**Kick-off: integrated wheel hub servo motor**

Builders of small rovers and floor-cleaning robots want to bolt on one driven wheel, plug in one lead and send commands. We will offer that wheel, with motor, position feedback and drive electronics in the hub. Plan for 50,000 a year. It is a mid-priced component, so cost matters, but not above quiet running in homes.

**Duty**
- Each wheel carries 3 kg.
- 210 rpm unloaded, and at least 0.7 m/s on the floor.
- 0.25 N m lasting at about 100 rpm, from 7.2 W; 0.85 N m at standstill for at least a second.
- Climbs a 10 mm sill, bears 30 N sideways at the tread in skid turns, and survives the loaded robot falling 20 mm.
- Reports travel in steps of 0.1 degree or finer.

**Room**
- At most 85 mm across, 40 mm from mounting face to outer face, and 280 g.

**Interfaces**
- The robot holds the wheel from its inner side only. Its bracket has a 20 mm socket, 4 mm deep, with a flat 8.5 mm from the axis, a slot for the lead, and three M2.5 screws on a 15.8 mm circle.
- Supply is a pack of four lithium cells, 14.4 V nominal. The robot has a four-way header of 1.5 mm pitch for supply and serial link. It bears 1 A lasting and 3 A for a few seconds.

**Surroundings**
- -25 to 45 °C, wet floors, grit and hair.
- A worn tyre must be replaceable without opening the motor.

**Our side**
We make small brushless motors. We cut no gears, so any gearing would be bought. Assembly is by semi-skilled staff with simple presses and fixtures.

The designer's answer:

## What one 3 kg corner asks

The load is 3 × 9.81 = 29.4 N, taken as 30 N. Reaching 0.7 m/s at 210 rpm needs a 64 mm wheel. I take 72.5 mm, which gives 0.80 m/s and a larger hub.

- **Sill:** with no push from the other wheels, the axle's lever about a 10 mm edge is 25 mm, so 30 N × 25 mm = 0.75 N m.
- **Skid turn:** 30 N × 36.25 mm = 1.09 N m tilts the wheel.
- **Fall:** if the tyre gives 2.4 mm, the peak is 2 × 29.4 × 22.4 / 2.4 = 549 N.

## Torque without gears

| Choice | Taken | Alternative | Why it loses |
|---|---|---|---|
| Drive | direct | small motor at 4,200 rpm with a 20:1 planetary set | gear noise; bought gears; 1° of backlash is ten of the required steps |
| Rotor | outside the stator | inside it | the same depth of slots pushes the gap from 25.7 to about 16.5 mm radius; torque falls to (16.5/25.7)² = 41 % |
| Position sensing | magnet ring facing the main board | magnet on the shaft's end | needs a second board in the 11 mm bearing chamber |

The stator is 51 mm across and 11.2 mm long, with 18 slots facing 20 poles. That pairing gives 180 small cogging steps a turn and a winding factor of 0.945. Magnets 1.5 mm thick stand 0.4 mm away.

Each tooth carries 46 turns of 0.4 mm wire. Twelve coils in series hold about 20 m of it, or 2.8 Ω between leads. At an estimated 1 T in the gap, torque per ampere is 1.5 × 552 conductors × 1 T × 11.2 mm × 25.7 mm × 0.945 = 0.225 N m.

A 9.1 mm stack with 56 turns of 0.355 mm wire would fall short with warm copper: 0.79 N m at standstill, about 0.7 N m from a pack down at 12 V, and about 8 W for the lasting torque.

- **Standstill:** 3 A at 14.4 V is 43 W, all of it heat. It drives √(43 / (1.5 × 1.4)) = 4.5 A and so 1.02 N m, of which the seal takes an estimated 0.015. Copper 40 K warmer has 1.62 Ω a phase and leaves √(43 / (1.5 × 1.62)) × 0.225 - 0.015 = 0.93 N m. With the pack down at 12 V as well, 36 W less 0.6 W for the electronics leaves 0.84 N m, just short; its 3.82 A need 3.82 × 1.62 × √3 = 10.7 V.
- **Heat:** two seconds put 86 J into 34 g of copper, an average rise of 6.5 K. The controller then falls back to 0.8 A.
- **Speed:** the winding could pass 500 rpm, so the controller holds 210.

## Holding a 0.4 mm gap from one side

A fixed aluminium post rises from the bracket through the stator and holds two ball bearings. Their middles are 10.4 mm apart, one each side of the tyre's middle. The front one (686) carries 73 % of a radial load, or 22 N in normal running. A skid turn adds 1.09 N m / 10.4 mm = 105 N, making 127 N. In the fall it sees 401 N against a static rating of about 440 N.

The rear bearing (685) is bonded against a rib and takes side load both ways. The front one slides on a wave washer, so heat cannot jam the pair.

The rotor is a steel cup staked to the shaft. Motor torque goes from magnets to cup to tyre, not through the shaft. The reaction goes through the stator's flat and the post to the bracket's flat and screws. In the fall the screws hold 549 N × 24.5 mm = 13.5 N m, up to 2 × 13.5 N m / (3 × 7.9 mm) = 1,140 N in one of them, or 340 MPa in an M2.5 thread. They should be class 8.8.

The rear cover's lip also clears the fixed boss by 0.4 mm, but lies 2.7 times as far from the bearings' middle as the magnets' ends. In a hard tilt it lands first.

## A tread that bites the sill

Climbing unaided needs friction of about 0.95 at the edge, so the tread has lugs 3 mm high in spaced groups. The two rows are shifted by half a group: where one has a gap, the other has a lug. The tyre is stretched 2 % over the cup, with 26 tighter ribs, and both covers hold it sideways.

## One lead, and water kept out

The lead enters the fixed boss, so it never twists. It runs up an open channel beside the bearing chamber and leaves through a silicone-filled port to the ring-shaped board. A rubber outlet clamps it and walls it off from the shaft. A lip seal runs on the 20 mm boss, outside that port.

Two linear Hall sensors on the board read a 20-pole ring in the rear cover. Their signals repeat every 36°, and about 410 steps in each give 4,096 counts a turn. A moulded finger on the magnet cage fixes the cover's angle to the magnets.

## Materials and processes for 50,000 a year

| Piece | Material | Process and what it asks |
|---|---|---|
| Base | aluminium A380 | die-cast; bearing and stator seats turned in one chucking |
| Laminations, 32 | M270-35A, 0.35 mm | progressive die; self-bonding varnish |
| End insulators, 2; magnet cage | PA6 | injection moulded |
| Rotor cup | steel DC01, 1.5 mm | drawn, then bored true |
| Shaft | stainless steel 420 | turned and ground |
| Rear cover | PBT-GF30 | injection moulded; spigot and seal seat turned together |
| Face cover | PC-ABS | injection moulded |
| Tyre, cable outlet | NBR | compression moulded |
| Insulating washer; face film | PET; PC | steel-rule die |
| Driver board | FR4 | four layers, all parts on one side |

Bearings, magnets, encoder ring, seal, circlip, screws and the finished lead are bought.

## Assembly and tyre change

1. Stack, insulate and wind the stator; bond it on the post.
2. Screw the board on from behind, over its insulating washer, and solder three pins. Lay the wave washer in the post.
3. Stake the shaft in the cup; add the front bearing, cage and magnets. Lower this rotor in a guide, because the magnets pull hard.
4. Fit the rear bearing, shim and circlip from behind, then plug in and pot the lead.
5. Press in the rear cover with its seal and encoder ring, then the outlet.
6. Stretch on the tyre, screw down the face cover and stick on the film. Calibrate the sensors.

Whether semi-skilled staff can thread and pot the lead with simple fixtures must be shown in a trial build.

A new tyre needs the film peeled and three screws undone. The motor is not taken apart, but its three screw holes lie open meanwhile and must be kept clean.

## Check against the brief

| Target | Verdict |
|---|---|
| 85 mm, 40 mm | met: about 73.5 mm with the tyre stretched; 35 mm |
| 280 g | not shown: the pieces add up to about 274 g, though I aimed for 216 g, but the board is drawn bare; its parts must be weighed, and any excess come off the tyre |
| 210 rpm, 0.7 m/s | met: 0.80 m/s |
| 0.25 N m from 7.2 W | not shown, with 6 % to spare on a guess: 2.8 W mechanical + 2.9 W copper + 0.6 W electronics = 6.3 W cold, and 2.8 + 3.4 + 0.6 = 6.8 W with warm copper; gap field to be measured |
| 0.85 N m for a second | not shown: 0.93 N m with hot copper, 9 % over on the same guess; missed at 0.84 N m if the pack is nearly empty too; gap field to be measured |
| 10 mm sill | torque suffices by estimate: 0.93 N m hot, and 0.84 N m hot with the pack down at 12 V, against 0.75 N m; bite to be tested |
| 3 kg a wheel | front bearing met (22 N against about 440 N static); tyre wear to be tested |
| 30 N sideways | to be tested: up to 127 N on the front bearing, 113 N and the side load on the rear one, and bending in the cup floor, whose fatigue is to be worked out |
| 20 mm fall | to be tested: the front bearing is at 91 % of its static rating, and the cup floor, bent by 549 N × 7.55 mm = 4.1 N m, at its limit or past it; first widen the shaft's 17.2 mm collar or thicken the 1.5 mm floor |
| 0.1° steps | met: 0.088°; accuracy to be tested |
| Bracket, header, supply | met: turning parts start 5.5 mm from the mounting face; 0.8 A lasting, 3 A for 2 s; the board takes 10 to 18 V, and a full pack gives 16.8 V |
| -25 to 45 °C, wet floors, grit, hair, noise | to be tested; the winding's heat at 45 °C to be worked out against the 100 °C cut-off; if grit scores the aluminium boss, the seal needs a steel sleeve there |
| Tyre change | open: it takes a new film each time, and the screw holes lead into the motor, so they need caps inside the cup |
| Cost | not costed; parts and tooling to be priced before release |

The verdicts on power, standstill torque and climbing rest on 1 T in the gap, which is a guess and must be measured on the first motors. With warm copper and 14.4 V, the lasting torque stays within 7.2 W down to 0.94 T, and the standstill torque suffices down to 0.92 T; at 12 V it needs 1.01 T. Magnets 40 K warmer lose 4 to 5 % of their field. At about 14 g a millimetre (sheets 7, copper 2, magnets and cup 3, tyre and post 2) the 6 g left for the board's parts allow hardly any more stack.

Three more weak spots remain. The cup's 1.2 mm bored wall saturates between poles, which costs some torque. If the measured field is short, the magnets or this wall must be thicker, and mass saved elsewhere. The wheel does not hold without power. On a ramp the robot could then run into someone, so the board has three normally-on MOSFETs of about 1 Ω, one from each motor lead to ground. They short the winding until a small charge pump pulls their gates below ground, and only then does the controller drive the motor. On a 1 in 10 slope, 30 N × 0.1 × 36.25 mm = 0.11 N m still turns the wheel, with copper 40 K warmer, at 0.11 × 1.5 × (1.6 + 1) / 0.225² = 8.5 rad/s, or 0.31 m/s, and the robot gets stiffer to push. That slows the robot but doesn't hold it, so the hazard stays open: the robot needs a parking brake, still to be agreed with its builder, and the instructions must forbid leaving it unpowered on a ramp. The wheel's angle counts only from power-up, which serves for travel.

design.py (build123d, millimetres) builds the pieces and their assembly, and ends with product, the parts list, where each made piece names the folder of its shop programs. Its other words: bodies: what moves as one, the first standing still; joins: how the copies of a body hold; joints: a tree, each at 0 in the pose drawn; flexible: thin and springy; cables: drawn only; order: each copy with the way it comes from, and how far; show: about six seconds of the product at work; stands: false if it is held, hung or bolted down; mounted: what a wall, door or bench holds; set: formed after fitting; part_of: the larger machine; in_place: wound, tied or threaded where it sits; carries: the load of its use; yearly: how many are made in a year; spec: the ratings, loads, sizes and flows of such a product; drives: what moves each axis. Part 1 of 2:

FILE: design.py
"""Direct-drive hub servo wheel: an outer-rotor motor, its sensors and its driver inside a lugged tyre."""
import math
from functools import cache

from build123d import *

# Stations (names in _Z) run along the wheel's axis, from the mounting face outward.

# Tyre
TYRE_R = 36.25
TYRE_WIDTH = 21
FACE_Z, MOUNT_X = 35, -2.5  # length over the boss, and where its mounting face stands
TYRE_Z = FACE_Z - TYRE_WIDTH
LUG_GROUPS = 13  # three lugs and a gap each
LUG_PITCH = 360 / (4 * LUG_GROUPS)
FLOOR_R = 33.2
LUG_SHOULDER_R = 34.7
LUG_CREST = 1.8
LUG_ROOT = 0.4
ROW_WIDTH = 10
CENTRE_RIB_R = 34.9
SIPES, SIPE_PITCH, SIPE_WIDTH, SIPE_DEPTH = 9, 1, 0.3, 0.4
MIDDLE_POCKET = [(-1.45, 32.6), (1.45, 32.6), (1.3, 34.65), (-1.3, 34.65)]
SIDE_POCKET = [(3.2, 32.55), (4.8, 32.35), (4.6, 34.35), (2.95, 34.55)]
POCKET_CORNER = 0.25
POCKET_DEPTH = 7
REBATE_R = 30.2
TYRE_LIP_R = 27.4
TYRE_SQUEEZE = 0.2  # by the face cover's rim
TYRE_TIGHT = 1.2  # 2 percent under the cup
GRIP_RIBS, GRIP_RIB_R, GRIP_RIB_WIDTH = 26, 27.6, 2

# Face
FILM_R, FILM_T = 29, 0.2
RECESS_R, RECESS_DEPTH, RECESS_COVE = 7.1, 0.9, 2.4
COVER_R = REBATE_R - 0.5  # leaves room for the gate's stub
COVER_T = 2
COVER_Z = FACE_Z - FILM_T - COVER_T
GROOVE_DEPTH = 0.8
COVER_SCREW_R = 12.2
COVER_SCREW_ANGLES = (0, 120, 240)
COVER_SCREW_D, COVER_SCREW_PITCH, COVER_SCREW_LENGTH, COVER_SCREW_HEAD = 2.5, 0.45, 5, 5.6  # tapped into the cup's floor
COVER_SCREW_SUNK = 0.1

# Magnetic circuit: 18 slots, 20 poles
SLOTS, POLES = 18, 20
SLOT_PITCH, POLE_PITCH = 360 / SLOTS, 360 / POLES
STATOR_R, AIR_GAP = 25.5, 0.4
SHEETS, SHEET_T = 32, 0.35
STACK = SHEETS * SHEET_T
STACK_Z = 16.9
TOOTH_WIDTH, SHOE_X, SLOT_FLOOR_R, SLOT_MOUTH = 3.2, 24.2, 16.4, 1.8
SLOT_CORNER, SHOE_CORNER = 0.5, 0.3
WINDOWS, WINDOW_CORNER, WINDOW_CLOCK = 6, 0.8, 30  # a window lies over the tip of each board screw
WINDOW = [(9.7, 26), (9.7, 0), (9.7, -26), (14.6, -27), (14.6, -9), (14.6, 9), (14.6, 27)]  # radius and angle
MAGNET_T, MAGNET_LENGTH, MAGNET_ARC = 1.5, 11.5, 15
MAGNET_Z = STACK_Z + (STACK - MAGNET_LENGTH) / 2
BOND = 0.03

# Winding and its insulation
END_PLATE_T, END_WALL_HIGH = 0.7, 2.5
END_RING_R, END_TIP_R, END_FENCE_WIDTH = 15.4, 25.2, 5
END_OVERHANG = 0.15  # holds the turns off the liners' ends
TAB_T, TAB_DEPTH = 0.7, 2.5  # a tab on each slot's floor sets the insulator on the stack
LINER_T, LINER_BEND, LINER_PLAY = 0.125, 0.2, 0.01
COIL_FROM, COIL_FULL, COIL_TO = 17.3, 21.3, 24
COIL_ROOT_BUILD, COIL_BUILD = 1.05, 1.75  # layers of 15, 15, 11 and 5 turns, 0.44 over the enamel; as thick on the tooth's ends as on its flanks
COIL_END_Z = STACK_Z - END_PLATE_T - COIL_BUILD
PIN_D, PIN_LENGTH, PIN_R, PIN_SUNK, PIN_TIGHT = 0.8, 4.5, 16.4, 1.8, 0.03
PIN_Z = STACK_Z - END_WALL_HIGH + PIN_SUNK - PIN_LENGTH
PHASE_TEETH = (9, 12, 15)  # where each phase starts
PIN_ANGLES = [(tooth - 0.5) * SLOT_PITCH for tooth in PHASE_TEETH]

# Rotor cup
CUP_R, CUP_T, CUP_BEND = 28.6, 1.5, 3
CUP_BORE_R = STATOR_R + AIR_GAP + MAGNET_T  # bored; the one seat of the cage, the magnets and the rear cover
CUP_MOUTH_Z, CUP_SHOULDER_Z = 14.5, 29
CUP_DEPTH = COVER_Z - CUP_MOUTH_Z
CUP_HOLE_D, CUP_COUNTERSINK = 15, 0.5

# Magnet cage
CAGE_Z = MAGNET_Z + MAGNET_LENGTH
CAGE_BORE_R, FINGER_WIDTH, FINGER_LENGTH, FINGER_DRAFT = 26.1, 1.25, 7, 0.5
KEY_LENGTH, KEY_PLAY = 12.8, 0.1  # one long finger keys the rear cover, and so the encoder ring, to the magnets

# Shaft and bearings
HEAD_D = 10
HEAD_HIGH = FACE_Z - RECESS_DEPTH - COVER_Z
NECK_D = CUP_HOLE_D + 0.02  # pressed into the cup
COLLAR_D, COLLAR_T, SHOULDER_D = 17.2, 0.9, 7.8
STAKE_R, STAKE_WIDTH, STAKE_DEPTH = 6.9, 0.7, 0.4  # the ring punch that spreads the neck into the cup's countersink
BEARING_WIDTH = 5  # both are shielded, with MC5 play of 13 to 20 microns, and tight on the shaft only
FRONT_BORE, FRONT_D, FRONT_RACE_D = 6, 13, 8.2  # 686; it slides in an H7 seat, on the wave washer
REAR_BORE, REAR_D, REAR_RACE_D = 5, 11, 6.9  # 685; bonded against the rib, it takes the side load both ways
FRONT_JOURNAL_D, REAR_JOURNAL_D = FRONT_BORE + 0.005, REAR_BORE + 0.005  # k5
REAR_SEAT_D = REAR_D + 0.02
RIB_Z, RIB_FRONT_Z, RIB_D = 19.4, 24, 9
WAVE_OD, WAVE_ID, WAVE_T, WAVE_HIGH = 12.6, 10, 0.2, 0.8  # free height 1.18; it only preloads
FRONT_BEARING_Z, REAR_BEARING_Z = RIB_FRONT_Z + WAVE_HIGH, RIB_Z - BEARING_WIDTH
CLIP_GROOVE_D, CLIP_GROOVE_WIDTH, CLIP_T = 4.8, 0.7, 0.6  # DIN 471 for a 5 mm shaft
CLIP_LUG, CLIP_BACK, CLIP_HOLE, CLIP_LUG_WIDTH, CLIP_GAP = 2.5, 1.1, 1, 1.7, 0.8
SHIM_D, SHIM_BORE, SHIM_T = 7, REAR_BORE + 0.06, 0.2  # bears on the inner ring only, and keeps the circlip's lugs off the outer ring
SHIM_Z = REAR_BEARING_Z - SHIM_T
CLIP_Z = SHIM_Z - CLIP_GROOVE_WIDTH
SHAFT_END_Z = 12.8
LEAD_IN, EDGE_BREAK = 0.3, 0.1

# Base
BOSS_D, BOSS_FLAT, BOSS_FLAT_LENGTH, BOSS_FLAT_ANGLE = 20, 8.5, 4.5, 240
MOUNT_CIRCLE, MOUNT_D, MOUNT_PITCH, MOUNT_DEPTH, MOUNT_DRILL_DEPTH = 15.8, 2.5, 0.45, 4, 5
MOUNT_ANGLES = (60, 180, 300)
FLANGE_D, FLANGE_Z = 30, 13.9
POST_D, POST_FLAT = 17, 7.9
POST_END_Z = FRONT_BEARING_Z + BEARING_WIDTH
OUTLET_BORE_D, OUTLET_DEPTH, CHAMBER_D, CHAMBER_Z = 11.6, 6.6, 11.2, 14.1
BEAD_GROOVE_D, BEAD_GROOVE_WIDTH = 12.2, 2
NOTCH_WIDTH, NOTCH_DEPTH, NOTCH_DRAFT, NOTCH_CORNER = 4.4, 4.6, 6, 0.8
PORT_WIDTH, PORT_HIGH, PORT_Z = 7, 2, 11.6  # passes the board's plug
CHANNEL = [(-1, 9.75), (NOTCH_DEPTH, 9.45), (5.8, 8.8), (7.3, 8.45), (PORT_Z, 8.2)]  # station and reach of the lead's open channel in the chamber's wall
CHANNEL_WIDTH, CHANNEL_DRAFT = 3.6, 3
BASE_CLOCK = 200  # the notch points 20 degrees below level

# Driver board
BOARD_D, BOARD_BORE, BOARD_T = 50, 20.4, 1
WASHER_D, WASHER_T, WASHER_NOTCH, WASHER_HOLE = 48, 0.2, 2.4, 3
BOARD_Z = FLANGE_Z - WASHER_T - BOARD_T  # the side with the parts
BOARD_SCREW_R, BOARD_SCREW_ANGLES = 12.9, (90, 216, 336)  # uneven, so that the board fits one way only
BOARD_SCREW_D, BOARD_SCREW_PITCH, BOARD_SCREW_LENGTH, BOARD_SCREW_HOLE = 2, 0.4, 4, 2.2
PIN_HOLE = PIN_D + 0.2
SOCKET_X, SOCKET_PITCH, SOCKET_TIGHT = 17.2, 1.2, 0.04  # four-way Molex Pico-EZmate, 78171 and 78172
SOCKET_WIDTH, SOCKET_BACK, SOCKET_FRONT, SOCKET_HIGH, SOCKET_WALL, SOCKET_MATED = 6.6, 2, 2.5, 1.4, 0.4, 1.55
SOCKET_WAYS = [(k - 1.5) * SOCKET_PITCH for k in range(4)]
THERMISTOR_R, THERMISTOR_ANGLE = 22.8, 6 * SLOT_PITCH
PAD_LENGTH, PAD_WIDTH = 4, 2.4  # leads a coil's heat to the thermistor
HALL_R = 22.4
RING_WIDTH, RING_T, RING_NOTCH, RING_NOTCH_DEPTH = 3, 1.2, 1.4, 0.6  # the notch lies between two poles

# Rear cover, its seal and the cable outlet
REAR_Z = FACE_Z - 26.5
REAR_WALL, REAR_CORNER, REAR_FLANGE_T = 1.3, 3, 1.5
REAR_SPIGOT_D, REAR_SPIGOT_LENGTH = 2 * CUP_BORE_R + 0.1, 2  # turned, in one chucking with the seal's seat
PRY_WIDTH, PRY_DEPTH = 5, 0.6
SEAL_D, SEAL_WIDTH, SEAL_Z, SEAL_TIGHT = 26, 4, 6.4, 0.1  # springless lip seal G 20 x 26 x 4; its greased lip points outward and runs on the turned boss
REAR_BORE_D, REAR_LIP_T = BOSS_D + 0.8, 0.9  # shields the seal, and lands on the boss before the magnets can touch
REAR_RIBS, REAR_RIB_WIDTH, REAR_RIB_HIGH = 6, 0.9, 0.5
OUTLET_SQUEEZE, OUTLET_FLOOR, OUTLET_SUNK = 0.2, 1.5, 0.1
GUARD_BORE, GUARD_Z = 8, 12.9  # the outlet's wall stands between the lead and the shaft

# Lead and plug
CABLE_D, WIRE_D = 2, 0.7
CABLE_R, CABLE_Z, CABLE_BEND, CABLE_SQUEEZE, JACKET_Z = 7.3, 1.5, 6, 0.4, 9.3  # its way through the boss
PLUG_PITCH = 1.5  # mates with a four-way JST ZH header
PLUG_WIDTH, PLUG_LENGTH, PLUG_T, PLUG_FLANGE = 6.2, 3.8, 2, 7.2
PLUG_WAYS = [(k - 1.5) * PLUG_PITCH for k in range(4)]
SLEEVE_LENGTH, SLEEVE_WALL, SLEEVE_MOUTH = 6, 0.15, (3.5, 1.7)


def polar(r, degrees):
    return r * math.cos(math.radians(degrees)), r * math.sin(math.radians(degrees))


def ring_of(r, angles):
    return [polar(r, a) for a in angles]


def corners(sketch, *points):
    """The sketch's vertices that lie at these points."""
    return [v for v in sketch.vertices() if any(math.dist((v.X, v.Y), p) < 1e-4 for p in points)]


def lug_outline(first, count):
    """Neighbouring lugs as one outline; the first stands at that angle."""
    crest = math.degrees(LUG_CREST / 2 / TYRE_R)
    start, end = first - LUG_PITCH / 2, first + (count - 0.5) * LUG_PITCH
    points = [polar(REBATE_R, start), polar(LUG_SHOULDER_R, start)]
    for k in range(count):
        middle = first + k * LUG_PITCH
        points += [polar(TYRE_R, middle - crest), polar(TYRE_R, middle + crest), polar(LUG_SHOULDER_R, middle + LUG_PITCH / 2)]
    return points + [polar(REBATE_R, end)]


def tread_row():
    with BuildSketch() as row:
        Circle(FLOOR_R)
        with PolarLocations(0, LUG_GROUPS):
            Polygon(*lug_outline(90 - LUG_PITCH, 3), align=None)
        fillet([v for v in row.vertices() if abs(math.hypot(v.X, v.Y) - FLOOR_R) < 1e-4 and abs(v.Y) > 1e-4], LUG_ROOT)
    return row.sketch


def pocket_row():
    with BuildSketch() as row:
        with PolarLocations(0, LUG_GROUPS):
            Polygon(*MIDDLE_POCKET, align=None)
            Polygon(*SIDE_POCKET, align=None)
            Polygon(*[(-x, y) for x, y in reversed(SIDE_POCKET)], align=None)
        fillet(row.vertices(), POCKET_CORNER)
    return row.sketch


@cache
def make_tyre():
    """Origin: the middle of the rear side wall."""
    row, pockets, stagger = tread_row(), pocket_row(), Rot(0, 0, 2 * LUG_PITCH)
    bore_r, bend_r, bend_z = CUP_R - TYRE_TIGHT / 2, CUP_BEND + CUP_T, COVER_Z - TYRE_Z - CUP_BEND - CUP_T
    lip_z = bend_z + math.sqrt(bend_r**2 - (TYRE_LIP_R - bore_r + bend_r) ** 2)
    rear_seat, front_seat = CUP_MOUTH_Z - TYRE_Z, COVER_Z - TYRE_Z + TYRE_SQUEEZE
    with BuildPart() as tyre:
        extrude(stagger * row, ROW_WIDTH)
        with BuildSketch(Plane.XY.offset(ROW_WIDTH)):  # centre rib, and the lugs that run right across
            Circle(CENTRE_RIB_R)
            with PolarLocations(0, 2 * LUG_GROUPS):
                Polygon(*lug_outline(90 - LUG_PITCH, 1), align=None)
            Circle(TYRE_R - SIPE_DEPTH, mode=Mode.INTERSECT)
        extrude(amount=TYRE_WIDTH - 2 * ROW_WIDTH)
        extrude(Pos(0, 0, TYRE_WIDTH - ROW_WIDTH) * row, ROW_WIDTH)
        with BuildSketch(Plane.XZ):  # bore, with a lip over the cup's corner and a rebate for each cover
            with BuildLine():
                Polyline((TYRE_LIP_R, lip_z), (TYRE_LIP_R, front_seat), (REBATE_R, front_seat), (REBATE_R, TYRE_WIDTH), (0, TYRE_WIDTH),
                         (0, 0), (REBATE_R, 0), (REBATE_R, rear_seat), (bore_r, rear_seat), (bore_r, bend_z))
                RadiusArc((bore_r, bend_z), (TYRE_LIP_R, lip_z), -bend_r)
            make_face()
        revolve(axis=Axis.Z, mode=Mode.SUBTRACT)
        with BuildSketch(Plane.XZ) as rib:  # ribs that the cup stretches
            Polygon((GRIP_RIB_R, rear_seat + 2), (CUP_R + 0.2, rear_seat + 0.5), (CUP_R + 0.2, lip_z), (GRIP_RIB_R, lip_z), align=None)
        rib = extrude(amount=GRIP_RIB_WIDTH / 2, both=True, mode=Mode.PRIVATE)
        with PolarLocations(0, GRIP_RIBS):
            add(rib)
        extrude(stagger * pockets, POCKET_DEPTH, dir=(0, 0, 1), mode=Mode.SUBTRACT)
        extrude(Pos(0, 0, TYRE_WIDTH) * pockets, POCKET_DEPTH, dir=(0, 0, -1), mode=Mode.SUBTRACT)
        with BuildSketch(Plane.XZ):  # sipes
            with Locations(*[(TYRE_R, z) for k in range(1, SIPES + 1) for z in (k * SIPE_PITCH, TYRE_WIDTH - k * SIPE_PITCH)]):
                Rectangle(2 * SIPE_DEPTH, SIPE_WIDTH)
        revolve(axis=Axis.Z, mode=Mode.SUBTRACT)
    return tyre.part


def make_face_film():
    with BuildPart() as film:
        with BuildSketch():
            Circle(FILM_R)
            Circle(RECESS_R, mode=Mode.SUBTRACT)
        extrude(amount=FILM_T)
    return film.part


def make_face_cover():
    """Origin: the middle of the face that lies on the cup."""
    bore_r, rim = HEAD_D / 2 + 0.1, FACE_Z - GROOVE_DEPTH - COVER_Z
    cove_r = RECESS_R - math.sqrt(RECESS_COVE**2 - (RECESS_COVE - COVER_T + HEAD_HIGH) ** 2)
    with BuildPart() as cover:
        with BuildSketch(Plane.XZ) as section:
            with BuildLine():
                Polyline((cove_r, HEAD_HIGH), (bore_r, HEAD_HIGH), (bore_r, LEAD_IN), (bore_r + LEAD_IN, 0), (COVER_R, 0), (COVER_R, rim),
                         (FILM_R, rim), (FILM_R, COVER_T), (RECESS_R, COVER_T))
                RadiusArc((RECESS_R, COVER_T), (cove_r, HEAD_HIGH), RECESS_COVE)
            make_face()
            fillet(corners(section, (FILM_R, rim)), 0.5)
        revolve(axis=Axis.Z)
        with Locations(Plane.XY.offset(COVER_T)), Locations(*ring_of(COVER_SCREW_R, COVER_SCREW_ANGLES)):  # under the film
            CounterSinkHole(1.35, COVER_SCREW_HEAD / 2 + COVER_SCREW_SUNK, counter_sink_angle=90)
    return cover.part


def make_rotor_cup():
    """Origin: the middle of the mouth."""
    inside, hole_r, floor = CUP_R - CUP_T, CUP_HOLE_D / 2, CUP_DEPTH - CUP_T
    with BuildPart() as cup:
        with BuildSketch(Plane.XZ) as section:
            Polygon((inside, 0), (CUP_R, 0), (CUP_R, CUP_DEPTH), (hole_r, CUP_DEPTH), (hole_r, floor), (inside, floor), align=None)
            fillet(corners(section, (CUP_R, CUP_DEPTH)), CUP_BEND + CUP_T)
            fillet(corners(section, (inside, floor)), CUP_BEND)
            Rectangle(CUP_BORE_R, CUP_SHOULDER_Z - CUP_MOUTH_Z, align=Align.MIN, mode=Mode.SUBTRACT)
            chamfer(corners(section, (CUP_BORE_R, 0)), LEAD_IN)
            chamfer(corners(section, (hole_r, CUP_DEPTH)), CUP_COUNTERSINK)
        revolve(axis=Axis.Z)
        with Locations(Plane.XY.offset(CUP_DEPTH)), Locations(*ring_of(COVER_SCREW_R, COVER_SCREW_ANGLES)):
            Hole(COVER_SCREW_D / 2, CUP_T)
    return cup.part


def make_magnet_cage():
    """A ring that stops the magnets, with a finger between each two. Origin: the middle of the face that they stand on."""
    outside, high = CUP_BORE_R - BOND, CUP_SHOULDER_Z - CAGE_Z
    deep = outside - BOND - CAGE_BORE_R
    with BuildPart() as cage:
        with BuildSketch(Plane.XZ) as section:
            with Locations((CAGE_BORE_R - BOND, 0)):
                Rectangle(outside + BOND - CAGE_BORE_R, high, align=Align.MIN)
            chamfer(corners(section, (outside, high)), LEAD_IN / 2)
        revolve(axis=Axis.Z)
        for count, length in ((POLES, FINGER_LENGTH), (1, KEY_LENGTH)):
            with BuildSketch(-Plane.XY):
                with PolarLocations(CAGE_BORE_R + deep / 2, count):
                    Rectangle(deep, FINGER_WIDTH)
            extrude(amount=length, taper=FINGER_DRAFT)
    return cage.part


def shaft_section(staked=True):
    """Radius and height above the cup's outer face, from the head's top to the tail."""
    neck, front, rear, collar = NECK_D / 2, FRONT_JOURNAL_D / 2, REAR_JOURNAL_D / 2, -CUP_T - COLLAR_T
    shoulder, step, groove, end = (z - COVER_Z for z in (POST_END_Z, RIB_Z, CLIP_Z, SHAFT_END_Z))
    if staked:
        rim = [(STAKE_R - STAKE_WIDTH / 2, 0), (STAKE_R, -STAKE_DEPTH), (STAKE_R + STAKE_WIDTH / 2, 0), (neck + CUP_COUNTERSINK, 0), (neck, -CUP_COUNTERSINK)]
    else:
        rim = [(neck - EDGE_BREAK, 0), (neck, -EDGE_BREAK)]
    return [(0, HEAD_HIGH), (HEAD_D / 2 - EDGE_BREAK, HEAD_HIGH), (HEAD_D / 2, HEAD_HIGH - EDGE_BREAK), (HEAD_D / 2, 0), *rim, (neck, -CUP_T),
            (COLLAR_D / 2, -CUP_T), (COLLAR_D / 2, collar), (SHOULDER_D / 2, collar), (SHOULDER_D / 2, shoulder),
            (front, shoulder), (front, step + EDGE_BREAK), (front - EDGE_BREAK, step), (rear, step),
            (rear, groove + CLIP_GROOVE_WIDTH), (CLIP_GROOVE_D / 2, groove + CLIP_GROOVE_WIDTH), (CLIP_GROOVE_D / 2, groove), (rear, groove),
            (rear, end + LEAD_IN), (rear - LEAD_IN, end), (0, end)]


def make_shaft(staked=True):
    with BuildPart() as shaft:
        with BuildSketch(Plane.XZ):
            Polygon(*reversed(shaft_section(staked)), align=None)
        revolve(axis=Axis.Z)
    return shaft.part


def make_magnet():
    with BuildPart() as magnet:
        with BuildSketch(Plane.XZ.rotated((0, 0, -MAGNET_ARC / 2))):
            with Locations((CUP_BORE_R - MAGNET_T, 0)):
                Rectangle(MAGNET_T - BOND, MAGNET_LENGTH, align=Align.MIN)
        revolve(axis=Axis.Z, revolution_arc=MAGNET_ARC)
    return magnet.part


def slot_outline(tooth, floor):
    """One slot about +x, between teeth of that width, as corners with their radii."""
    c, s = polar(1, SLOT_PITCH / 2)
    shoe_half = (SHOE_X * s - SLOT_MOUTH / 2) / c
    side = [(floor, (floor * s - tooth / 2) / c, SLOT_CORNER), (SHOE_X * c + tooth / 2 * s, SHOE_X * s - tooth / 2 * c, SHOE_CORNER),
            (SHOE_X * c + shoe_half * s, SLOT_MOUTH / 2, SHOE_CORNER), (STATOR_R + 0.5, SLOT_MOUTH / 2, SHOE_CORNER)]
    return [(x, -y, r) for x, y, r in side] + side[::-1]


def slots(tooth, floor):
    with BuildSketch() as slot:
        Polygon(*[(x, y) for x, y, r in slot_outline(tooth, floor)], align=None)
        for x, y, r in slot_outline(tooth, floor):
            fillet(corners(slot, (x, y)), r)
    with BuildSketch() as all_slots:
        with PolarLocations(0, SLOTS, SLOT_PITCH / 2):
            add(slot.sketch)
    return all_slots.sketch


def make_lamination():
    gaps = slots(TOOTH_WIDTH, SLOT_FLOOR_R)
    with BuildPart() as sheet:
        with BuildSketch():
            Circle(STATOR_R)
        extrude(amount=SHEET_T)
        extrude(gaps, SHEET_T, mode=Mode.SUBTRACT)
        with BuildSketch() as windows:
            with PolarLocations(0, WINDOWS, WINDOW_CLOCK):
                Polygon(*[polar(r, a) for r, a in WINDOW], align=None)
            fillet(windows.vertices(), WINDOW_CORNER)
        extrude(amount=SHEET_T, mode=Mode.SUBTRACT)
        with BuildSketch():  # the flat keys it to the post
            Circle(POST_D / 2 + BOND)
            with Locations((POST_FLAT + BOND, 0)):
                Rectangle(POST_D, POST_D, align=(Align.MIN, Align.CENTER), mode=Mode.SUBTRACT)
        extrude(amount=SHEET_T, mode=Mode.SUBTRACT)
    return sheet.part


def make_end_insulator():
    """Origin: the middle of the face that lies on the stack."""
    gaps, room = slots(TOOTH_WIDTH + 2 * END_OVERHANG, SLOT_FLOOR_R + TAB_T), slots(TOOTH_WIDTH + 2 * BOND, SLOT_FLOOR_R + BOND)
    with BuildPart() as insulator:
        with BuildSketch():
            Circle(END_TIP_R)
            Circle(END_RING_R, mode=Mode.SUBTRACT)
            add(gaps, mode=Mode.SUBTRACT)
        extrude(amount=END_PLATE_T)
        with BuildSketch():
            RegularPolygon(SLOT_FLOOR_R + TAB_T, SLOTS, major_radius=False)
            add(room, mode=Mode.INTERSECT)
        extrude(amount=TAB_DEPTH, dir=(0, 0, -1))
        with BuildSketch():  # a fence on each shoe and a ring inside keep the turns on the teeth
            with PolarLocations(SHOE_X + 0.1, SLOTS):
                Rectangle(END_TIP_R - SHOE_X, END_FENCE_WIDTH, align=(Align.MIN, Align.CENTER))
            Circle(END_TIP_R, mode=Mode.INTERSECT)
            RegularPolygon(COIL_FROM - 0.1, SLOTS, major_radius=False, rotation=SLOT_PITCH / 2)
            Circle(END_RING_R, mode=Mode.SUBTRACT)
        extrude(amount=END_WALL_HIGH)
        with Locations(Plane.XY.offset(END_WALL_HIGH)), PolarLocations(PIN_R, SLOTS, SLOT_PITCH / 2):  # one at each slot, so that it fits any way round
            Hole((PIN_D - PIN_TIGHT) / 2, PIN_SUNK)
    return insulator.part


def make_slot_liner():
    """For the slot about +x: it runs from one edge of the mouth round to the other, and the end insulators trap it."""
    half = [(x, y) for x, y, r in slot_outline(TOOTH_WIDTH + 2 * LINER_PLAY, SLOT_FLOOR_R + TAB_T)[:3]]
    with BuildPart() as liner:
        with BuildSketch():
            with BuildLine():
                FilletPolyline(*half[::-1], *[(x, -y) for x, y in half], radius=LINER_BEND + LINER_T)
                offset(amount=LINER_T, side=Side.RIGHT)
            make_face()
        extrude(amount=STACK, dir=(0, 0, 1))
    return liner.part


def coil_build(x):
    """How thick the turns lie at that place along the tooth."""
    return min(COIL_BUILD, COIL_ROOT_BUILD + (COIL_BUILD - COIL_ROOT_BUILD) * (x - COIL_FROM) / (COIL_FULL - COIL_FROM))


def make_coil():
    """The turns on the tooth along +x, as one body. Origin: the middle of the stack."""
    width, length = TOOTH_WIDTH + 2 * END_OVERHANG, STACK + 2 * END_PLATE_T
    with BuildPart() as coil:
        for x in (COIL_FROM, COIL_FULL, COIL_TO):
            with BuildSketch(Plane.YZ.offset(x)):
                RectangleRounded(width + 2 * coil_build(x), length + 2 * coil_build(x), coil_build(x))
        loft(ruled=True)
        with BuildSketch(Plane.YZ):
            Rectangle(width, length)
        extrude(amount=STATOR_R, mode=Mode.SUBTRACT)
    return coil.part


def cable_way():
    """The lead's open channel along the chamber, and the notch by which it leaves the mounting face toward +x."""
    lean = NOTCH_DEPTH * math.tan(math.radians(NOTCH_DRAFT))
    floor = [(NOTCH_WIDTH / 2 - lean, NOTCH_DEPTH), (lean - NOTCH_WIDTH / 2, NOTCH_DEPTH)]
    with BuildPart() as way:
        for z, reach in CHANNEL:
            with BuildSketch(Plane.XY.offset(z)):
                with Locations((reach / 2, 0)):
                    SlotOverall(reach, CHANNEL_WIDTH - 2 * z * math.tan(math.radians(CHANNEL_DRAFT)))
        loft(ruled=True)
        with BuildSketch(Plane.YZ) as notch:
            Polygon((-NOTCH_WIDTH / 2 - lean, -NOTCH_DEPTH), (NOTCH_WIDTH / 2 + lean, -NOTCH_DEPTH), *floor, align=None)
            fillet(corners(notch, *floor), NOTCH_CORNER)
        extrude(amount=BOSS_D, dir=(1, 0, 0))
    return way.part


def make_base():
    """Origin: the middle of the mounting face."""
    boss, post, front, rear, outlet, chamber = (d / 2 for d in (BOSS_D, POST_D, FRONT_D, REAR_SEAT_D, OUTLET_BORE_D, CHAMBER_D))
    way = cable_way()
    with BuildPart() as base:
        with BuildSketch(Plane.XZ) as section:
            Polygon((outlet, 0), (boss, 0), (boss, FLANGE_Z), (FLANGE_D / 2, FLANGE_Z), (FLANGE_D / 2, STACK_Z), (post, STACK_Z), (post, POST_END_Z),
                    (front, POST_END_Z), (front, RIB_FRONT_Z), (RIB_D / 2, RIB_FRONT_Z), (RIB_D / 2, RIB_Z), (rear, RIB_Z), (rear, CHAMBER_Z),
                    (chamber, CHAMBER_Z - LEAD_IN), (chamber, OUTLET_DEPTH), (BEAD_GROOVE_D / 2, OUTLET_DEPTH),
                    (BEAD_GROOVE_D / 2, OUTLET_DEPTH - BEAD_GROOVE_WIDTH), (outlet, OUTLET_DEPTH - BEAD_GROOVE_WIDTH), align=None)
            chamfer(corners(section, (outlet, 0), (boss, 0), (post, POST_END_Z), (front, POST_END_Z)), LEAD_IN)
        revolve(axis=Axis.Z)
        add(way, mode=Mode.SUBTRACT)
        with PolarLocations(BOSS_FLAT, 1, BOSS_FLAT_ANGLE):  # takes the torque to the chassis
            Box(BOSS_D, BOSS_D, BOSS_FLAT_LENGTH, align=(Align.MIN, Align.CENTER, Align.MIN), mode=Mode.SUBTRACT)
        with Locations((POST_FLAT, 0, STACK_Z)):  # keys the stator
            Box(POST_D, POST_D, POST_END_Z, align=(Align.MIN, Align.CENTER, Align.MIN), mode=Mode.SUBTRACT)
        with Locations(*ring_of(MOUNT_CIRCLE / 2, MOUNT_ANGLES)):
            Hole(MOUNT_D / 2, MOUNT_DEPTH)
            Hole((MOUNT_D - MOUNT_PITCH) / 2, MOUNT_DRILL_DEPTH)
        with Locations(Plane.XY.offset(STACK_Z)), Locations(*ring_of(BOARD_SCREW_R, BOARD_SCREW_ANGLES)):
            Hole(BOARD_SCREW_D / 2, STACK_Z - FLANGE_Z)
        with BuildSketch(Plane.YZ):  # port from the channel to the board, inside the seal
            with Locations((0, PORT_Z)):
                SlotOverall(PORT_WIDTH, PORT_HIGH)
        extrude(amount=BOSS_D, mode=Mode.SUBTRACT)
    return base.part


def make_insulating_washer():
    with BuildPart() as washer:
        with BuildSketch():
            Circle(WASHER_D / 2)
            Circle(BOARD_BORE / 2, mode=Mode.SUBTRACT)
            for angle in BOARD_SCREW_ANGLES:
                with PolarLocations(BOARD_SCREW_R - WASHER_NOTCH, 1, angle):
                    SlotCenterToCenter(2 * WASHER_NOTCH, WASHER_NOTCH, mode=Mode.SUBTRACT)
            with Locations(*ring_of(PIN_R, PIN_ANGLES)):
                Circle(WASHER_HOLE / 2, mode=Mode.SUBTRACT)
            with PolarLocations(THERMISTOR_R + PAD_WIDTH / 2, 1, THERMISTOR_ANGLE):
                RectangleRounded(2 * PAD_WIDTH + 0.6, PAD_LENGTH + 0.6, 0.5, mode=Mode.SUBTRACT)
        extrude(amount=WASHER_T)
    return washer.part


def make_driver_board():
    """The parts stand on +z; it is fitted turned over about x."""
    with BuildPart() as board:
        with BuildSketch():
            Circle(BOARD_D / 2)
            Circle(BOARD_BORE / 2, mode=Mode.SUBTRACT)
            with Locations(*[polar(BOARD_SCREW_R, -angle) for angle in BOARD_SCREW_ANGLES]):
                Circle(BOARD_SCREW_HOLE / 2, mode=Mode.SUBTRACT)
            with Locations(*[polar(PIN_R, -angle) for angle in PIN_ANGLES]):
                Circle(PIN_HOLE / 2, mode=Mode.SUBTRACT)
        extrude(amount=BOARD_T)
    return board.part


def make_rear_cover(stock=0):
    """With stock, the moulding before it is turned. Origin: the middle of the outer face."""
    bore, seal, spigot, seat = REAR_BORE_D / 2, SEAL_D / 2 - stock, REAR_SPIGOT_D / 2 + stock, CUP_MOUTH_Z - REAR_Z
    top, flange, floor, lean = seat + REAR_SPIGOT_LENGTH, seat - REAR_FLANGE_T, SEAL_Z - REAR_Z, 0.1
    drum, hub, hub_top, ridge = CUP_BORE_R, SEAL_D / 2 + REAR_WALL, floor + SEAL_WIDTH, HALL_R - RING_WIDTH / 2 - KEY_PLAY
    inside, key = drum - REAR_WALL - lean, CAGE_Z - KEY_LENGTH - REAR_Z - 2 * KEY_PLAY
    with BuildPart() as cover:
        with BuildSketch(Plane.XZ) as section:
            Polygon((bore, floor - REAR_LIP_T), (hub - lean, floor - REAR_LIP_T), (hub, 0), (drum - lean, 0), (drum, flange),
                    (COVER_R, flange), (COVER_R, seat), (spigot, seat), (spigot, top), (inside + lean, top), (inside, REAR_WALL),
                    (hub, REAR_WALL), (hub, hub_top), (seal, hub_top), (seal - stock / 4, floor), (bore, floor), align=None)
            fillet(corners(section, (drum - lean, 0)), REAR_CORNER)
            fillet(corners(section, (inside, REAR_WALL)), REAR_CORNER - REAR_WALL)
            fillet(corners(section, (drum, flange), (COVER_R, flange), (hub, 0), (hub - lean, floor - REAR_LIP_T)), 0.5)
            fillet(corners(section, (hub, REAR_WALL)), 0.3)
            chamfer(corners(section, (spigot, top), (seal, hub_top)), LEAD_IN)
            with Locations((ridge, REAR_WALL)):  # centres the encoder ring
                Rectangle(REAR_RIB_WIDTH, REAR_RIB_HIGH, align=(Align.MAX, Align.MIN))
        revolve(axis=Axis.Z)
        with Locations((0, 0, REAR_WALL)), PolarLocations(hub - REAR_WALL / 2, REAR_RIBS, 180 / REAR_RIBS):
            Box(ridge - hub, REAR_RIB_WIDTH, REAR_RIB_HIGH, align=(Align.MIN, Align.CENTER, Align.MIN))
        with Locations((ridge, 0, REAR_WALL)):  # keys the encoder ring
            Box(2 * RING_NOTCH_DEPTH, RING_NOTCH - KEY_PLAY, REAR_RIB_HIGH, align=(Align.CENTER, Align.CENTER, Align.MIN))
        with Locations((spigot, 0, key)):  # takes the cage's long finger
            Box(4 * REAR_WALL, FINGER_WIDTH, top, align=(Align.CENTER, Align.CENTER, Align.MIN), mode=Mode.SUBTRACT)
        with Locations((0, 0, seat - PRY_DEPTH)), PolarLocations(CUP_R - PRY_DEPTH, 2, 90):  # for a blade, once the tyre is off
            Box(PRY_WIDTH, PRY_WIDTH, PRY_DEPTH, align=(Align.MIN, Align.CENTER, Align.MIN), mode=Mode.SUBTRACT)
    return cover.part


def make_cable_outlet():
    """A soft cup that seals the chamber and walls the shaft off; its fin fills the notch and clamps the lead round its bend. Origin: the middle of the mounting face."""
    plug, bead, guard = OUTLET_BORE_D / 2 + OUTLET_SQUEEZE, BEAD_GROOVE_D / 2 + OUTLET_SQUEEZE, (CHAMBER_D + OUTLET_SQUEEZE) / 2
    catch, way = OUTLET_DEPTH - BEAD_GROOVE_WIDTH, cable_way()
    with BuildPart() as outlet:
        with BuildSketch(Plane.XZ):
            Polygon((0, OUTLET_SUNK), (BOSS_D / 2 - LEAD_IN, OUTLET_SUNK), (BOSS_D / 2 - LEAD_IN, NOTCH_DEPTH), (CABLE_R, NOTCH_DEPTH),
                    (CABLE_R - CABLE_D / 2, JACKET_Z), (0, JACKET_Z), align=None)
            with Locations((CABLE_R + CABLE_BEND, CABLE_Z + CABLE_BEND)):
                Circle(CABLE_BEND + CABLE_D / 2 - CABLE_SQUEEZE, mode=Mode.SUBTRACT)
        extrude(amount=NOTCH_WIDTH, both=True)
        add(way, mode=Mode.INTERSECT)
        with BuildSketch(Plane.XZ):
            Polygon((0, OUTLET_SUNK), (plug, OUTLET_SUNK), (plug, catch), (bead, catch + LEAD_IN), (bead, catch + 2 * LEAD_IN), (guard, OUTLET_DEPTH),
                    (guard - 0.1, GUARD_Z), (0, GUARD_Z), align=None)
        revolve(axis=Axis.Z)
        with BuildSketch(Plane.XY.offset(OUTLET_SUNK + OUTLET_FLOOR)):
            Circle(GUARD_BORE / 2)
        extrude(amount=GUARD_Z, taper=-0.7, mode=Mode.SUBTRACT)
    return outlet.part


def make_potting():
    """Silicone that fills the port and the head of the channel; it seals them, and beds the wires clear of the edges."""
    way = cable_way()
    with BuildPart() as potting:
        add(way)
        split(bisect_by=Plane.XY.offset(JACKET_Z))
        with BuildSketch(Plane.YZ):
            with Locations((0, PORT_Z)):
                SlotOverall(PORT_WIDTH, PORT_HIGH)
        extrude(amount=BOSS_D)
        with BuildSketch():
            Circle(BOSS_D / 2)
            Circle(CHAMBER_D / 2, mode=Mode.SUBTRACT)
        extrude(amount=FLANGE_Z, mode=Mode.INTERSECT)
    return potting.part


def make_ring(outside, bore, thickness):
    with BuildPart() as ring:
        with BuildSketch():
            Circle(outside / 2)
            Circle(bore / 2, mode=Mode.SUBTRACT)
        extrude(amount=thickness)
    return ring.part


def make_bearing_inner(bore, race):
    return make_ring(race, bore, BEARING_WIDTH)


def make_bearing_outer(outside, race):
    with BuildPart() as ring:
        with BuildSketch():
            Circle(outside / 2)
            Circle(race / 2 + 0.05, mode=Mode.SUBTRACT)
        extrude(amount=BEARING_WIDTH)
        chamfer(ring.edges().filter_by(GeomType.CIRCLE).group_by(SortBy.RADIUS)[-1], 0.15)
        with Locations((0, 0, 0), (0, 0, BEARING_WIDTH)):  # the shields lie a little deep
            Hole((outside + race) / 4, 0.3)
    return ring.part


def make_shim():
    return make_ring(SHIM_D, SHIM_BORE, SHIM_T)


def make_encoder_ring():
    with BuildPart() as ring:
        with BuildSketch():
            Circle(HALL_R + RING_WIDTH / 2)
            Circle(HALL_R - RING_WIDTH / 2, mode=Mode.SUBTRACT)
            with Locations((HALL_R - RING_WIDTH / 2, 0)):
                Rectangle(2 * RING_NOTCH_DEPTH, RING_NOTCH, mode=Mode.SUBTRACT)
        extrude(amount=RING_T)
    return ring.part


def make_terminal_pin():
    with BuildPart() as pin:
        Cylinder(PIN_D / 2, PIN_LENGTH, align=(Align.CENTER, Align.CENTER, Align.MIN))
        chamfer(pin.edges().filter_by(GeomType.CIRCLE), 0.2)
    return pin.part


def make_thermal_pad():
    """As it lies, squeezed between the board and a coil."""
    with BuildPart() as pad:
        Box(PAD_WIDTH, PAD_LENGTH, COIL_END_Z - BOARD_Z - BOARD_T, align=(Align.CENTER, Align.CENTER, Align.MIN))
    return pad.part


def socket_pocket(tight=0):
    """The plug's outline; it is narrower at the wires' end, and so fits one way only."""
    length, width = SOCKET_BACK + SOCKET_FRONT, SOCKET_WIDTH - 2 * SOCKET_WALL + tight
    with BuildSketch() as pocket:
        with Locations((SOCKET_BACK - SOCKET_WALL, 0)):
            Rectangle(length - 3 * SOCKET_WALL, width, align=(Align.MAX, Align.CENTER))
            Rectangle(length - SOCKET_WALL, width - 2 * SOCKET_WALL, align=(Align.MAX, Align.CENTER))
    return pocket.sketch


def make_board_socket():
    """Origin: on the board; the plug is pressed in from +z, and its wires leave toward -x."""
    pocket = socket_pocket()
    with BuildPart() as socket:
        with Locations((SOCKET_BACK, 0)):
            Box(SOCKET_BACK + SOCKET_FRONT, SOCKET_WIDTH, SOCKET_HIGH, align=(Align.MAX, Align.CENTER, Align.MIN))
        extrude(Pos(0, 0, SOCKET_WALL) * pocket, SOCKET_HIGH, mode=Mode.SUBTRACT)
    return socket.part


def make_board_plug():
    """Origin: as its socket's."""
    pocket = socket_pocket(SOCKET_TIGHT)
    with BuildPart() as plug:
        extrude(Pos(0, 0, SOCKET_WALL) * pocket, SOCKET_MATED - SOCKET_WALL)
        with BuildSketch(Plane.YZ.offset(-SOCKET_FRONT)):
            with Locations(*[(y, (SOCKET_WALL + SOCKET_MATED) / 2) for y in SOCKET_WAYS]):
                Rectangle(WIRE_D + 0.1, WIRE_D + 0.1)
        extrude(amount=SOCKET_BACK, mode=Mode.SUBTRACT)
    return plug.part


def wave_edge(radius):
    wave = (WAVE_HIGH - WAVE_T) / 2
    return Edge.make_spline([(*polar(radius, a), wave + wave * math.cos(math.radians(3 * a))) for a in range(0, 360, 10)], periodic=True)


def make_wave_washer():
    with BuildPart() as washer:
        extrude(Face.make_surface_from_curves(wave_edge(WAVE_ID / 2), wave_edge(WAVE_OD / 2)), amount=WAVE_T, dir=(0, 0, 1))
    return washer.part


def make_circlip():
    inner, across = CLIP_GROOVE_D / 2, (CLIP_GAP + CLIP_LUG_WIDTH) / 2
    down = math.sqrt((inner + CLIP_LUG - CLIP_HOLE) ** 2 - across**2)
    with BuildPart() as clip:
        with BuildSketch() as flat:
            with Locations((0, 0.2 * CLIP_BACK)):
                Circle(inner + 0.8 * CLIP_BACK)
            with Locations((-across, -0.6 * inner), (across, -0.6 * inner)):
                Rectangle(CLIP_LUG_WIDTH, inner + CLIP_LUG, align=(Align.CENTER, Align.MAX))
            Circle(inner + CLIP_LUG, mode=Mode.INTERSECT)
            Circle(inner, mode=Mode.SUBTRACT)
            Rectangle(CLIP_GAP, inner + 2 * CLIP_LUG, align=(Align.CENTER, Align.MAX), mode=Mode.SUBTRACT)
            fillet(flat.vertices(), 0.15 * CLIP_BACK)
            with Locations((-across, -down), (across, -down)):
                Circle(CLIP_HOLE / 2, mode=Mode.SUBTRACT)
        extrude(amount=CLIP_T)
    return clip.part


def make_lip_seal():
    """Origin: the middle of its open face."""
    lip, outside = BOSS_D / 2, (SEAL_D + SEAL_TIGHT) / 2
    with BuildPart() as seal:
        with BuildSketch(Plane.XZ):
            Polygon((outside - 0.9, 0), (outside - LEAD_IN, 0), (outside, LEAD_IN), (outside, SEAL_WIDTH), (lip + 0.7, SEAL_WIDTH), (lip + 0.6, 2.6), (lip - SEAL_TIGHT, 0.9),
                    (lip + 0.4, 0.5), (lip + 1.2, 2.4), (lip + 1.3, 3.1), (outside - 0.9, 3.1), align=None)
        revolve(axis=Axis.Z)
    return seal.part


def make_cover_screw():
    shank, head = COVER_SCREW_D / 2, COVER_SCREW_HEAD / 2
    with BuildPart() as screw:
        with BuildSketch(Plane.XZ):
            Polygon((0, 0), (0, -COVER_SCREW_LENGTH), (shank - 0.25, -COVER_SCREW_LENGTH), (shank, 0.25 - COVER_SCREW_LENGTH), (shank, shank - head), (head, 0), align=None)
        revolve(axis=Axis.Z)
        with BuildSketch():
            RegularPolygon(0.75, 6, major_radius=False)
        extrude(amount=-1.1, mode=Mode.SUBTRACT)
    return screw.part


def make_board_screw():
    with BuildPart() as screw:
        Cylinder(BOARD_SCREW_D, 0.8 * BOARD_SCREW_D, align=(Align.CENTER, Align.CENTER, Align.MIN))
        fillet(screw.edges().sort_by(Axis.Z)[-1], 0.8)
        Cylinder(BOARD_SCREW_D / 2, BOARD_SCREW_LENGTH, align=(Align.CENTER, Align.CENTER, Align.MAX))
        chamfer(screw.edges().sort_by(Axis.Z)[0], 0.24)
        with BuildSketch(Plane.XY.offset(0.8 * BOARD_SCREW_D)):
            Rectangle(2, 0.5)
            Rectangle(0.5, 2)
        extrude(amount=-0.9, mode=Mode.SUBTRACT)
    return screw.part


def make_plug():
    """Origin: the middle of the face where the wires enter; the contacts open to +z."""
    upright = (Align.CENTER, Align.CENTER, Align.MIN)
    with BuildPart() as plug:
        Box(PLUG_WIDTH, PLUG_T, PLUG_LENGTH, align=upright)
        Box(PLUG_FLANGE, PLUG_T, 0.6, align=upright)
        with Locations((-PLUG_WIDTH / 2, PLUG_T / 2 - 0.3), (PLUG_WIDTH / 2, PLUG_T / 2 - 0.3)):  # keys
            Box(0.6, 0.6, PLUG_LENGTH, align=upright)
        with Locations(*[(x, 0) for x in PLUG_WAYS]):
            Box(1, 1.2, 1.2, align=upright, mode=Mode.SUBTRACT)
            with Locations((0, 0, PLUG_LENGTH - 1.5)):
                Box(0.6, 0.6, 1.5, align=upright, mode=Mode.SUBTRACT)
        with BuildSketch(Plane.XZ.offset(PLUG_T / 2)):  # a lance holds each contact
            with Locations(*[(x, 2.2) for x in PLUG_WAYS]):
                Rectangle(1.1, 1.8)
                with Locations((0, -0.3)):
                    Rectangle(0.7, 1.2, mode=Mode.SUBTRACT)
        extrude(amount=-0.3, mode=Mode.SUBTRACT)
    return plug.part


def make_sleeve():
    with BuildPart() as sleeve:
        for wall, mode in ((SLEEVE_WALL, Mode.ADD), (0, Mode.SUBTRACT)):
            for z, (wide, thick) in ((0, (CABLE_D, CABLE_D)), (SLEEVE_LENGTH, SLEEVE_MOUTH)):
                with BuildSketch(Plane.XY.offset(z)):
                    Ellipse(wide / 2 + wall, thick / 2 + wall)
            loft(mode=mode)
    return sleeve.part

WHEEL = Location(Plane((MOUNT_X, 0, TYRE_R), x_dir=(0, 1, 0), z_dir=(1, 0, 0)))
STATOR = WHEEL * Rot(0, 0, BASE_CLOCK)
PLUG = Pos(58.2, 2.2, 17.4) * Rot(0, 35, 0) * Rot(0, 0, -10)
SLEEVE = Pos(52.9, 0.6, 9.4) * Rot(-17, 31, 0)
OVER = Rot(180, 0, 0)
SOCKET = STATOR * Pos(SOCKET_X, 0, BOARD_Z) * OVER

if __name__ == "__main__":
    lamination, insulator, liner, coil, magnet = make_lamination(), make_end_insulator(), make_slot_liner(), make_coil(), make_magnet()
    pin, cover_screw, board_screw = make_terminal_pin(), make_cover_screw(), make_board_screw()
    middle = Pos(0, 0, STACK_Z + STACK / 2)
    assembly = Compound(children=[
        STATOR * make_base(),  # Base-1
        *[STATOR * Pos(0, 0, STACK_Z + k * SHEET_T) * lamination for k in range(SHEETS)],  # Stator lamination
        STATOR * Pos(0, 0, STACK_Z) * OVER * insulator,  # End insulator-1
        STATOR * Pos(0, 0, STACK_Z + STACK) * insulator,  # End insulator-2
        *[STATOR * Pos(0, 0, STACK_Z) * Rot(0, 0, (k + 0.5) * SLOT_PITCH) * liner for k in range(SLOTS)],  # Slot liner
        *[STATOR * middle * Rot(0, 0, k * SLOT_PITCH) * coil for k in range(SLOTS)],  # Stator coil
        *[STATOR * Pos(x, y, PIN_Z) * pin for x, y in ring_of(PIN_R, PIN_ANGLES)],  # Terminal pin
        STATOR * Pos(0, 0, FLANGE_Z - WASHER_T) * make_insulating_washer(),  # Insulating washer-1
        STATOR * Rot(0, 0, THERMISTOR_ANGLE) * Pos(THERMISTOR_R, 0, BOARD_Z + BOARD_T) * make_thermal_pad(),  # Thermal pad-1
        STATOR * Pos(0, 0, BOARD_Z + BOARD_T) * OVER * make_driver_board(),  # Driver board-1
        *[STATOR * Pos(x, y, BOARD_Z) * OVER * board_screw for x, y in ring_of(BOARD_SCREW_R, BOARD_SCREW_ANGLES)],  # Board screw, thread lock
        SOCKET * make_board_socket(),  # Board socket-1
        SOCKET * make_board_plug(),  # Board plug-1
        STATOR * Pos(0, 0, FRONT_BEARING_Z) * make_bearing_outer(FRONT_D, FRONT_RACE_D),  # Front bearing outer ring-1
        STATOR * Pos(0, 0, REAR_BEARING_Z) * make_bearing_outer(REAR_D, REAR_RACE_D),  # Bearing outer ring-1
        STATOR * Pos(0, 0, RIB_FRONT_Z) * make_wave_washer(),  # Wave washer-1
        STATOR * make_potting(),  # Potting-1
        STATOR * make_cable_outlet(),  # Cable outlet-1
        SLEEVE * make_sleeve(),  # Cable sleeve-1
        PLUG * make_plug(),  # Plug-1
        WHEEL * Pos(0, 0, CUP_MOUTH_Z) * make_rotor_cup(),  # Rotor cup-1
        WHEEL * Pos(0, 0, COVER_Z) * make_shaft(),  # Shaft-1
        WHEEL * Pos(0, 0, CAGE_Z) * make_magnet_cage(),  # Magnet cage-1
        *[WHEEL * Pos(0, 0, MAGNET_Z) * Rot(0, 0, (k + 0.5) * POLE_PITCH) * magnet for k in range(0, POLES, 2)],  # Rotor magnet north
        *[WHEEL * Pos(0, 0, MAGNET_Z) * Rot(0, 0, (k + 0.5) * POLE_PITCH) * magnet for k in range(1, POLES, 2)],  # Rotor magnet south
        WHEEL * Pos(0, 0, FRONT_BEARING_Z) * make_bearing_inner(FRONT_BORE, FRONT_RACE_D),  # Front bearing inner ring-1
        WHEEL * Pos(0, 0, REAR_BEARING_Z) * make_bearing_inner(REAR_BORE, REAR_RACE_D),  # Bearing inner ring-1
        WHEEL * Pos(0, 0, SHIM_Z) * make_shim(),  # Shim-1
        WHEEL * Pos(0, 0, CLIP_Z) * make_circlip(),  # Circlip-1
        WHEEL * Pos(0, 0, REAR_Z) * make_rear_cover(),  # Rear cover-1
        WHEEL * Pos(0, 0, SEAL_Z) * make_lip_seal(),  # Sealing ring-1
        WHEEL * Pos(0, 0, REAR_Z + REAR_WALL) * make_encoder_ring(),  # Encoder ring-1
        WHEEL * Pos(0, 0, TYRE_Z) * make_tyre(),  # Tyre-1
        WHEEL * Pos(0, 0, COVER_Z) * make_face_cover(),  # Face cover-1
        *[WHEEL * Pos(x, y, COVER_Z + COVER_T - COVER_SCREW_SUNK) * cover_screw for x, y in ring_of(COVER_SCREW_R, COVER_SCREW_ANGLES)],  # Cover screw, nylon patch
        WHEEL * Pos(0, 0, FACE_Z - FILM_T) * make_face_film(),  # Face film-1
    ])


def copies(piece, count):
    return [f"{piece}-{k + 1}" for k in range(count)]


def way(place, point, heading):
    """A cable's point and heading, given in a piece's own frame."""
    at = (place * Pos(*point)).position
    return ["stator", [round(v, 3) for v in at], [round(v, 3) for v in ((place * Pos(*point) * Pos(*heading)).position - at).normalized()]]


def lead():
    """From the port down the channel, round the outlet's fin, out of the notch and on to the sleeve."""
    loop = [(-1, -26, 27.6), (-0.9, -35, 25.6), (-0.3, -40, 23), (2, -43.5, 19.5), (6, -45.6, 15), (13.5, -47.5, 9), (20.7, -48.3, 6), (32.5, -46.3, 3.4),
            (42.3, -42, 2.1), (47.4, -37.7, 1.7), (51.5, -25, 1.3), (52, -10.3, 2.9), (51.7, -3, 5.6)]
    bend = STATOR * Pos(CABLE_R + CABLE_BEND, 0, CABLE_Z + CABLE_BEND)
    route = [way(STATOR, (CABLE_R, 0, JACKET_Z), (0, 0, -1)), *[way(bend * Rot(0, -angle, 0), (-CABLE_BEND, 0, 0), (0, 0, -1)) for angle in (0, 30, 60, 90)]]
    ends = [way(SLEEVE, (0, 0, 0), (0, 0, 1)), way(SLEEVE, (0, 0, SLEEVE_LENGTH / 2), (0, 0, 1))]
    line = [Vector(p) for p in (route[-1][1], *loop, ends[0][1])]
    route += [way(Location(), b, (b - a).normalized() + (c - b).normalized()) for a, b, c in zip(line, line[1:], line[2:])]
    return {"d": CABLE_D, "finish": "black rubber", "through": route + ends}


def cores():
    """The lead's four wires, where they fan out through the port to the board's plug, and to the outer plug."""
    wires = []
    for colour, y, pin in zip(("yellow", "white", "black", "red"), SOCKET_WAYS[::-1], PLUG_WAYS):
        wires.append([colour, way(STATOR, (CABLE_R, y / 4, JACKET_Z), (0, 0, 1)), way(STATOR, (CABLE_R + PORT_Z - JACKET_Z, y / 2, PORT_Z), (1, y / 5, 0)),
                      way(SOCKET, (-SOCKET_FRONT, -y, (SOCKET_WALL + SOCKET_MATED) / 2), (1, 0, 0))])
        wires.append([colour, way(SLEEVE, (pin / 5, 0, SLEEVE_LENGTH / 2), (pin / 20, 0, 1)), way(SLEEVE, (pin / 2, 0, SLEEVE_LENGTH), (pin / 10, 0, 1)), way(PLUG, (pin, 0, 1), (0, 0, 1))])
    return [{"d": WIRE_D, "finish": f"{colour} plastic", "through": through} for colour, *through in wires]


def winding_link(first, last, r):
    """The wire that runs on from one coil to another, over the rear end turns."""
    start, span, top = first * SLOT_PITCH, (last - first) * SLOT_PITCH, STACK_Z - END_PLATE_T - coil_build(r)
    steps = max(2, round(span / 30))
    heights = [top - 0.1, *[top - 0.3] * (steps - 1), top - 0.1]
    return [way(STATOR * Rot(0, 0, start + span * k / steps), (r, 0, z), (0, 1, 0)) for k, z in enumerate(heights)]


def winding_ends():
    """Each phase is two opposite groups of three coils in series, the middle ones wound the other way; its start is wrapped and soldered on a terminal pin, and its end goes to the star point."""
    wires, wrap_z = [], STACK_Z - END_WALL_HIGH - 0.25
    for lane, (tooth, angle) in enumerate(zip(PHASE_TEETH, PIN_ANGLES)):
        wires.append([way(STATOR * Rot(0, 0, tooth * SLOT_PITCH), (COIL_FULL - 1, 0, COIL_END_Z), (-1, -1, -0.1)),
                      way(STATOR * Rot(0, 0, angle), (PIN_R + PIN_D / 2, 0, wrap_z), (-1, -0.7, 0))])
        wires += [winding_link(tooth + k, tooth + k + 1, COIL_FULL - 1) for k in (0, 1, 9, 10)]
        wires.append(winding_link(tooth + 2, tooth + 9, COIL_FROM + 0.6 * (lane + 1)))
    wires += [winding_link(a + 11, b + 11, COIL_FULL - 1.6) for a, b in zip(PHASE_TEETH, PHASE_TEETH[1:])]
    return [{"d": 0.44, "finish": "copper", "through": through} for through in wires]


LAMINATIONS, LINERS, COILS = copies("Stator lamination", SHEETS), copies("Slot liner", SLOTS), copies("Stator coil", SLOTS)
MAGNETS = copies("Rotor magnet north", POLES // 2) + copies("Rotor magnet south", POLES // 2)
COVER_SCREWS, BOARD_SCREWS, PINS = copies("Cover screw, nylon patch", 3), copies("Board screw, thread lock", 3), copies("Terminal pin", 3)
FRONT, REAR = [1, 0, 0], [-1, 0, 0]

product = {
    "name": "Direct-drive hub servo wheel for a small mobile robot",
    "yearly": 50000,
    "pieces": {
        "Tyre": {"folder": "tyre", "material": "rubber NBR", "finish": "black rubber"},
        "Face film": {"folder": "face_film", "material": "PC", "finish": "#262626 plastic"},
        "Face cover": {"folder": "face_cover", "material": "PC-ABS", "finish": "#1c1c1c plastic"},
        "Rotor cup": {"folder": "rotor_cup", "material": "steel DC01", "finish": "zinc steel"},
        "Magnet cage": {"folder": "magnet_cage", "material": "PA6", "finish": "#e6e0c8 plastic"},
        "Shaft": {"folder": "shaft", "material": "stainless steel 420", "finish": "stainless steel", "set": True},  # bar tempered to 25 HRC
        "Base": {"folder": "base", "material": "aluminium A380", "finish": "aluminium"},
        "Stator lamination": {"folder": "stator_lamination", "material": "electrical steel M270-35A", "finish": "steel"},
        "End insulator": {"folder": "end_insulator", "material": "PA6", "finish": "#e6e0c8 plastic"},
        "Insulating washer": {"folder": "insulating_washer", "material": "PET", "finish": "white plastic"},
        "Driver board": {"folder": "driver_board", "material": "FR4", "finish": "green plastic"},
        "Rear cover": {"folder": "rear_cover", "material": "PBT-GF30", "finish": "#262626 plastic"},
        "Cable outlet": {"folder": "cable_outlet", "material": "rubber NBR", "finish": "black rubber"},
        # Only the wire is bought: each coil is flyer-wound on its tooth, and drawn as one body
        "Stator coil": {"bought": "enamelled copper wire 0.4 mm, 46 turns, winding of a 14.4 V brushless motor", "material": "copper", "finish": "copper", "grams": 1.91},
        # Likewise only the reel is bought: the winding line's inserter creases and cuts the film as it pushes it into each slot
        "Slot liner": {"bought": "slot insulation film, polyester 0.125 mm, class B, from a reel 11.2 wide", "material": "PET", "finish": "white plastic", "grams": 0.038},
        "Terminal pin": {"bought": "bobbin terminal pin 0.8 x 4.5, tinned brass", "material": "brass", "finish": "tin", "grams": 0.02},
        "Thermal pad": {"bought": "thermal gap pad 4 x 2.4 x 1.25, 3 W/mK, insulating, self-adhesive", "material": "silicone", "finish": "#8fa3b8 rubber", "grams": 0.03},
        "Rotor magnet north": {"bought": "neodymium arc magnet N48H 7 x 11.5 x 1.5, north inward", "material": "neodymium", "finish": "nickel", "grams": 0.88},
        "Rotor magnet south": {"bought": "neodymium arc magnet N48H 7 x 11.5 x 1.5, south inward", "material": "neodymium", "finish": "nickel", "grams": 0.88},
        "Encoder ring": {"bought": "bonded ferrite ring magnet 47.8 x 41.8 x 1.2, 20 poles through its thickness, sine-magnetised for linear Hall sensors, with key notch", "material": "ferrite", "finish": "#4a4038 plastic", "grams": 1.8},
        "Front bearing outer ring": {"bought": "BEARING 686"},
        "Front bearing inner ring": {"bought": "BEARING 686"},
        "Bearing outer ring": {"bought": "BEARING 685"},
        "Bearing inner ring": {"bought": "BEARING 685"},
        "Wave washer": {"bought": "wave spring washer for bearing 624, 12.6 x 10 x 0.2, 15 N", "material": "spring steel", "finish": "bright steel", "grams": 0.072, "flexible": True},
        "Shim": {"bought": "shim ring 5 x 7 x 0.2, steel, for miniature bearings", "material": "spring steel", "finish": "bright steel", "grams": 0.03},
        "Circlip": {"bought": "shaft circlip DIN 471 5 x 0.6, groove 4.8 x 0.7", "material": "spring steel", "finish": "blackened steel", "grams": 0.09, "flexible": True},
        "Sealing ring": {"bought": "springless lip seal G 20 x 26 x 4, NBR on a steel ring", "material": "rubber NBR", "finish": "black rubber", "grams": 1.8},
        "Cover screw, nylon patch": {"bought": "ISO10642 M2.5x5"},  # the patch runs all round, and seals the thread
        "Board screw, thread lock": {"bought": "ISO7045 M2x4"},
        "Board socket": {"bought": "surface-mount header, 4 ways, 1.2 mm pitch, 2 A", "material": "LCP", "finish": "black plastic", "grams": 0.04},
        "Board plug": {"bought": "crimp plug, 4 ways, 1.2 mm pitch, with contacts, 2 A", "material": "PBT", "finish": "black plastic", "grams": 0.04},
        "Potting": {"bought": "neutral-cure silicone sealant", "material": "silicone", "finish": "#d8d8d0 rubber", "grams": 0.08},
        "Cable sleeve": {"bought": "heat-shrink sleeve 4.8 mm, 3:1, 6 long", "material": "polyolefin", "finish": "black rubber", "grams": 0.02},
        "Plug": {"bought": "crimp plug, 4 ways, 1.5 mm pitch, with contacts", "material": "PA6", "finish": "white plastic", "grams": 0.1},
    },
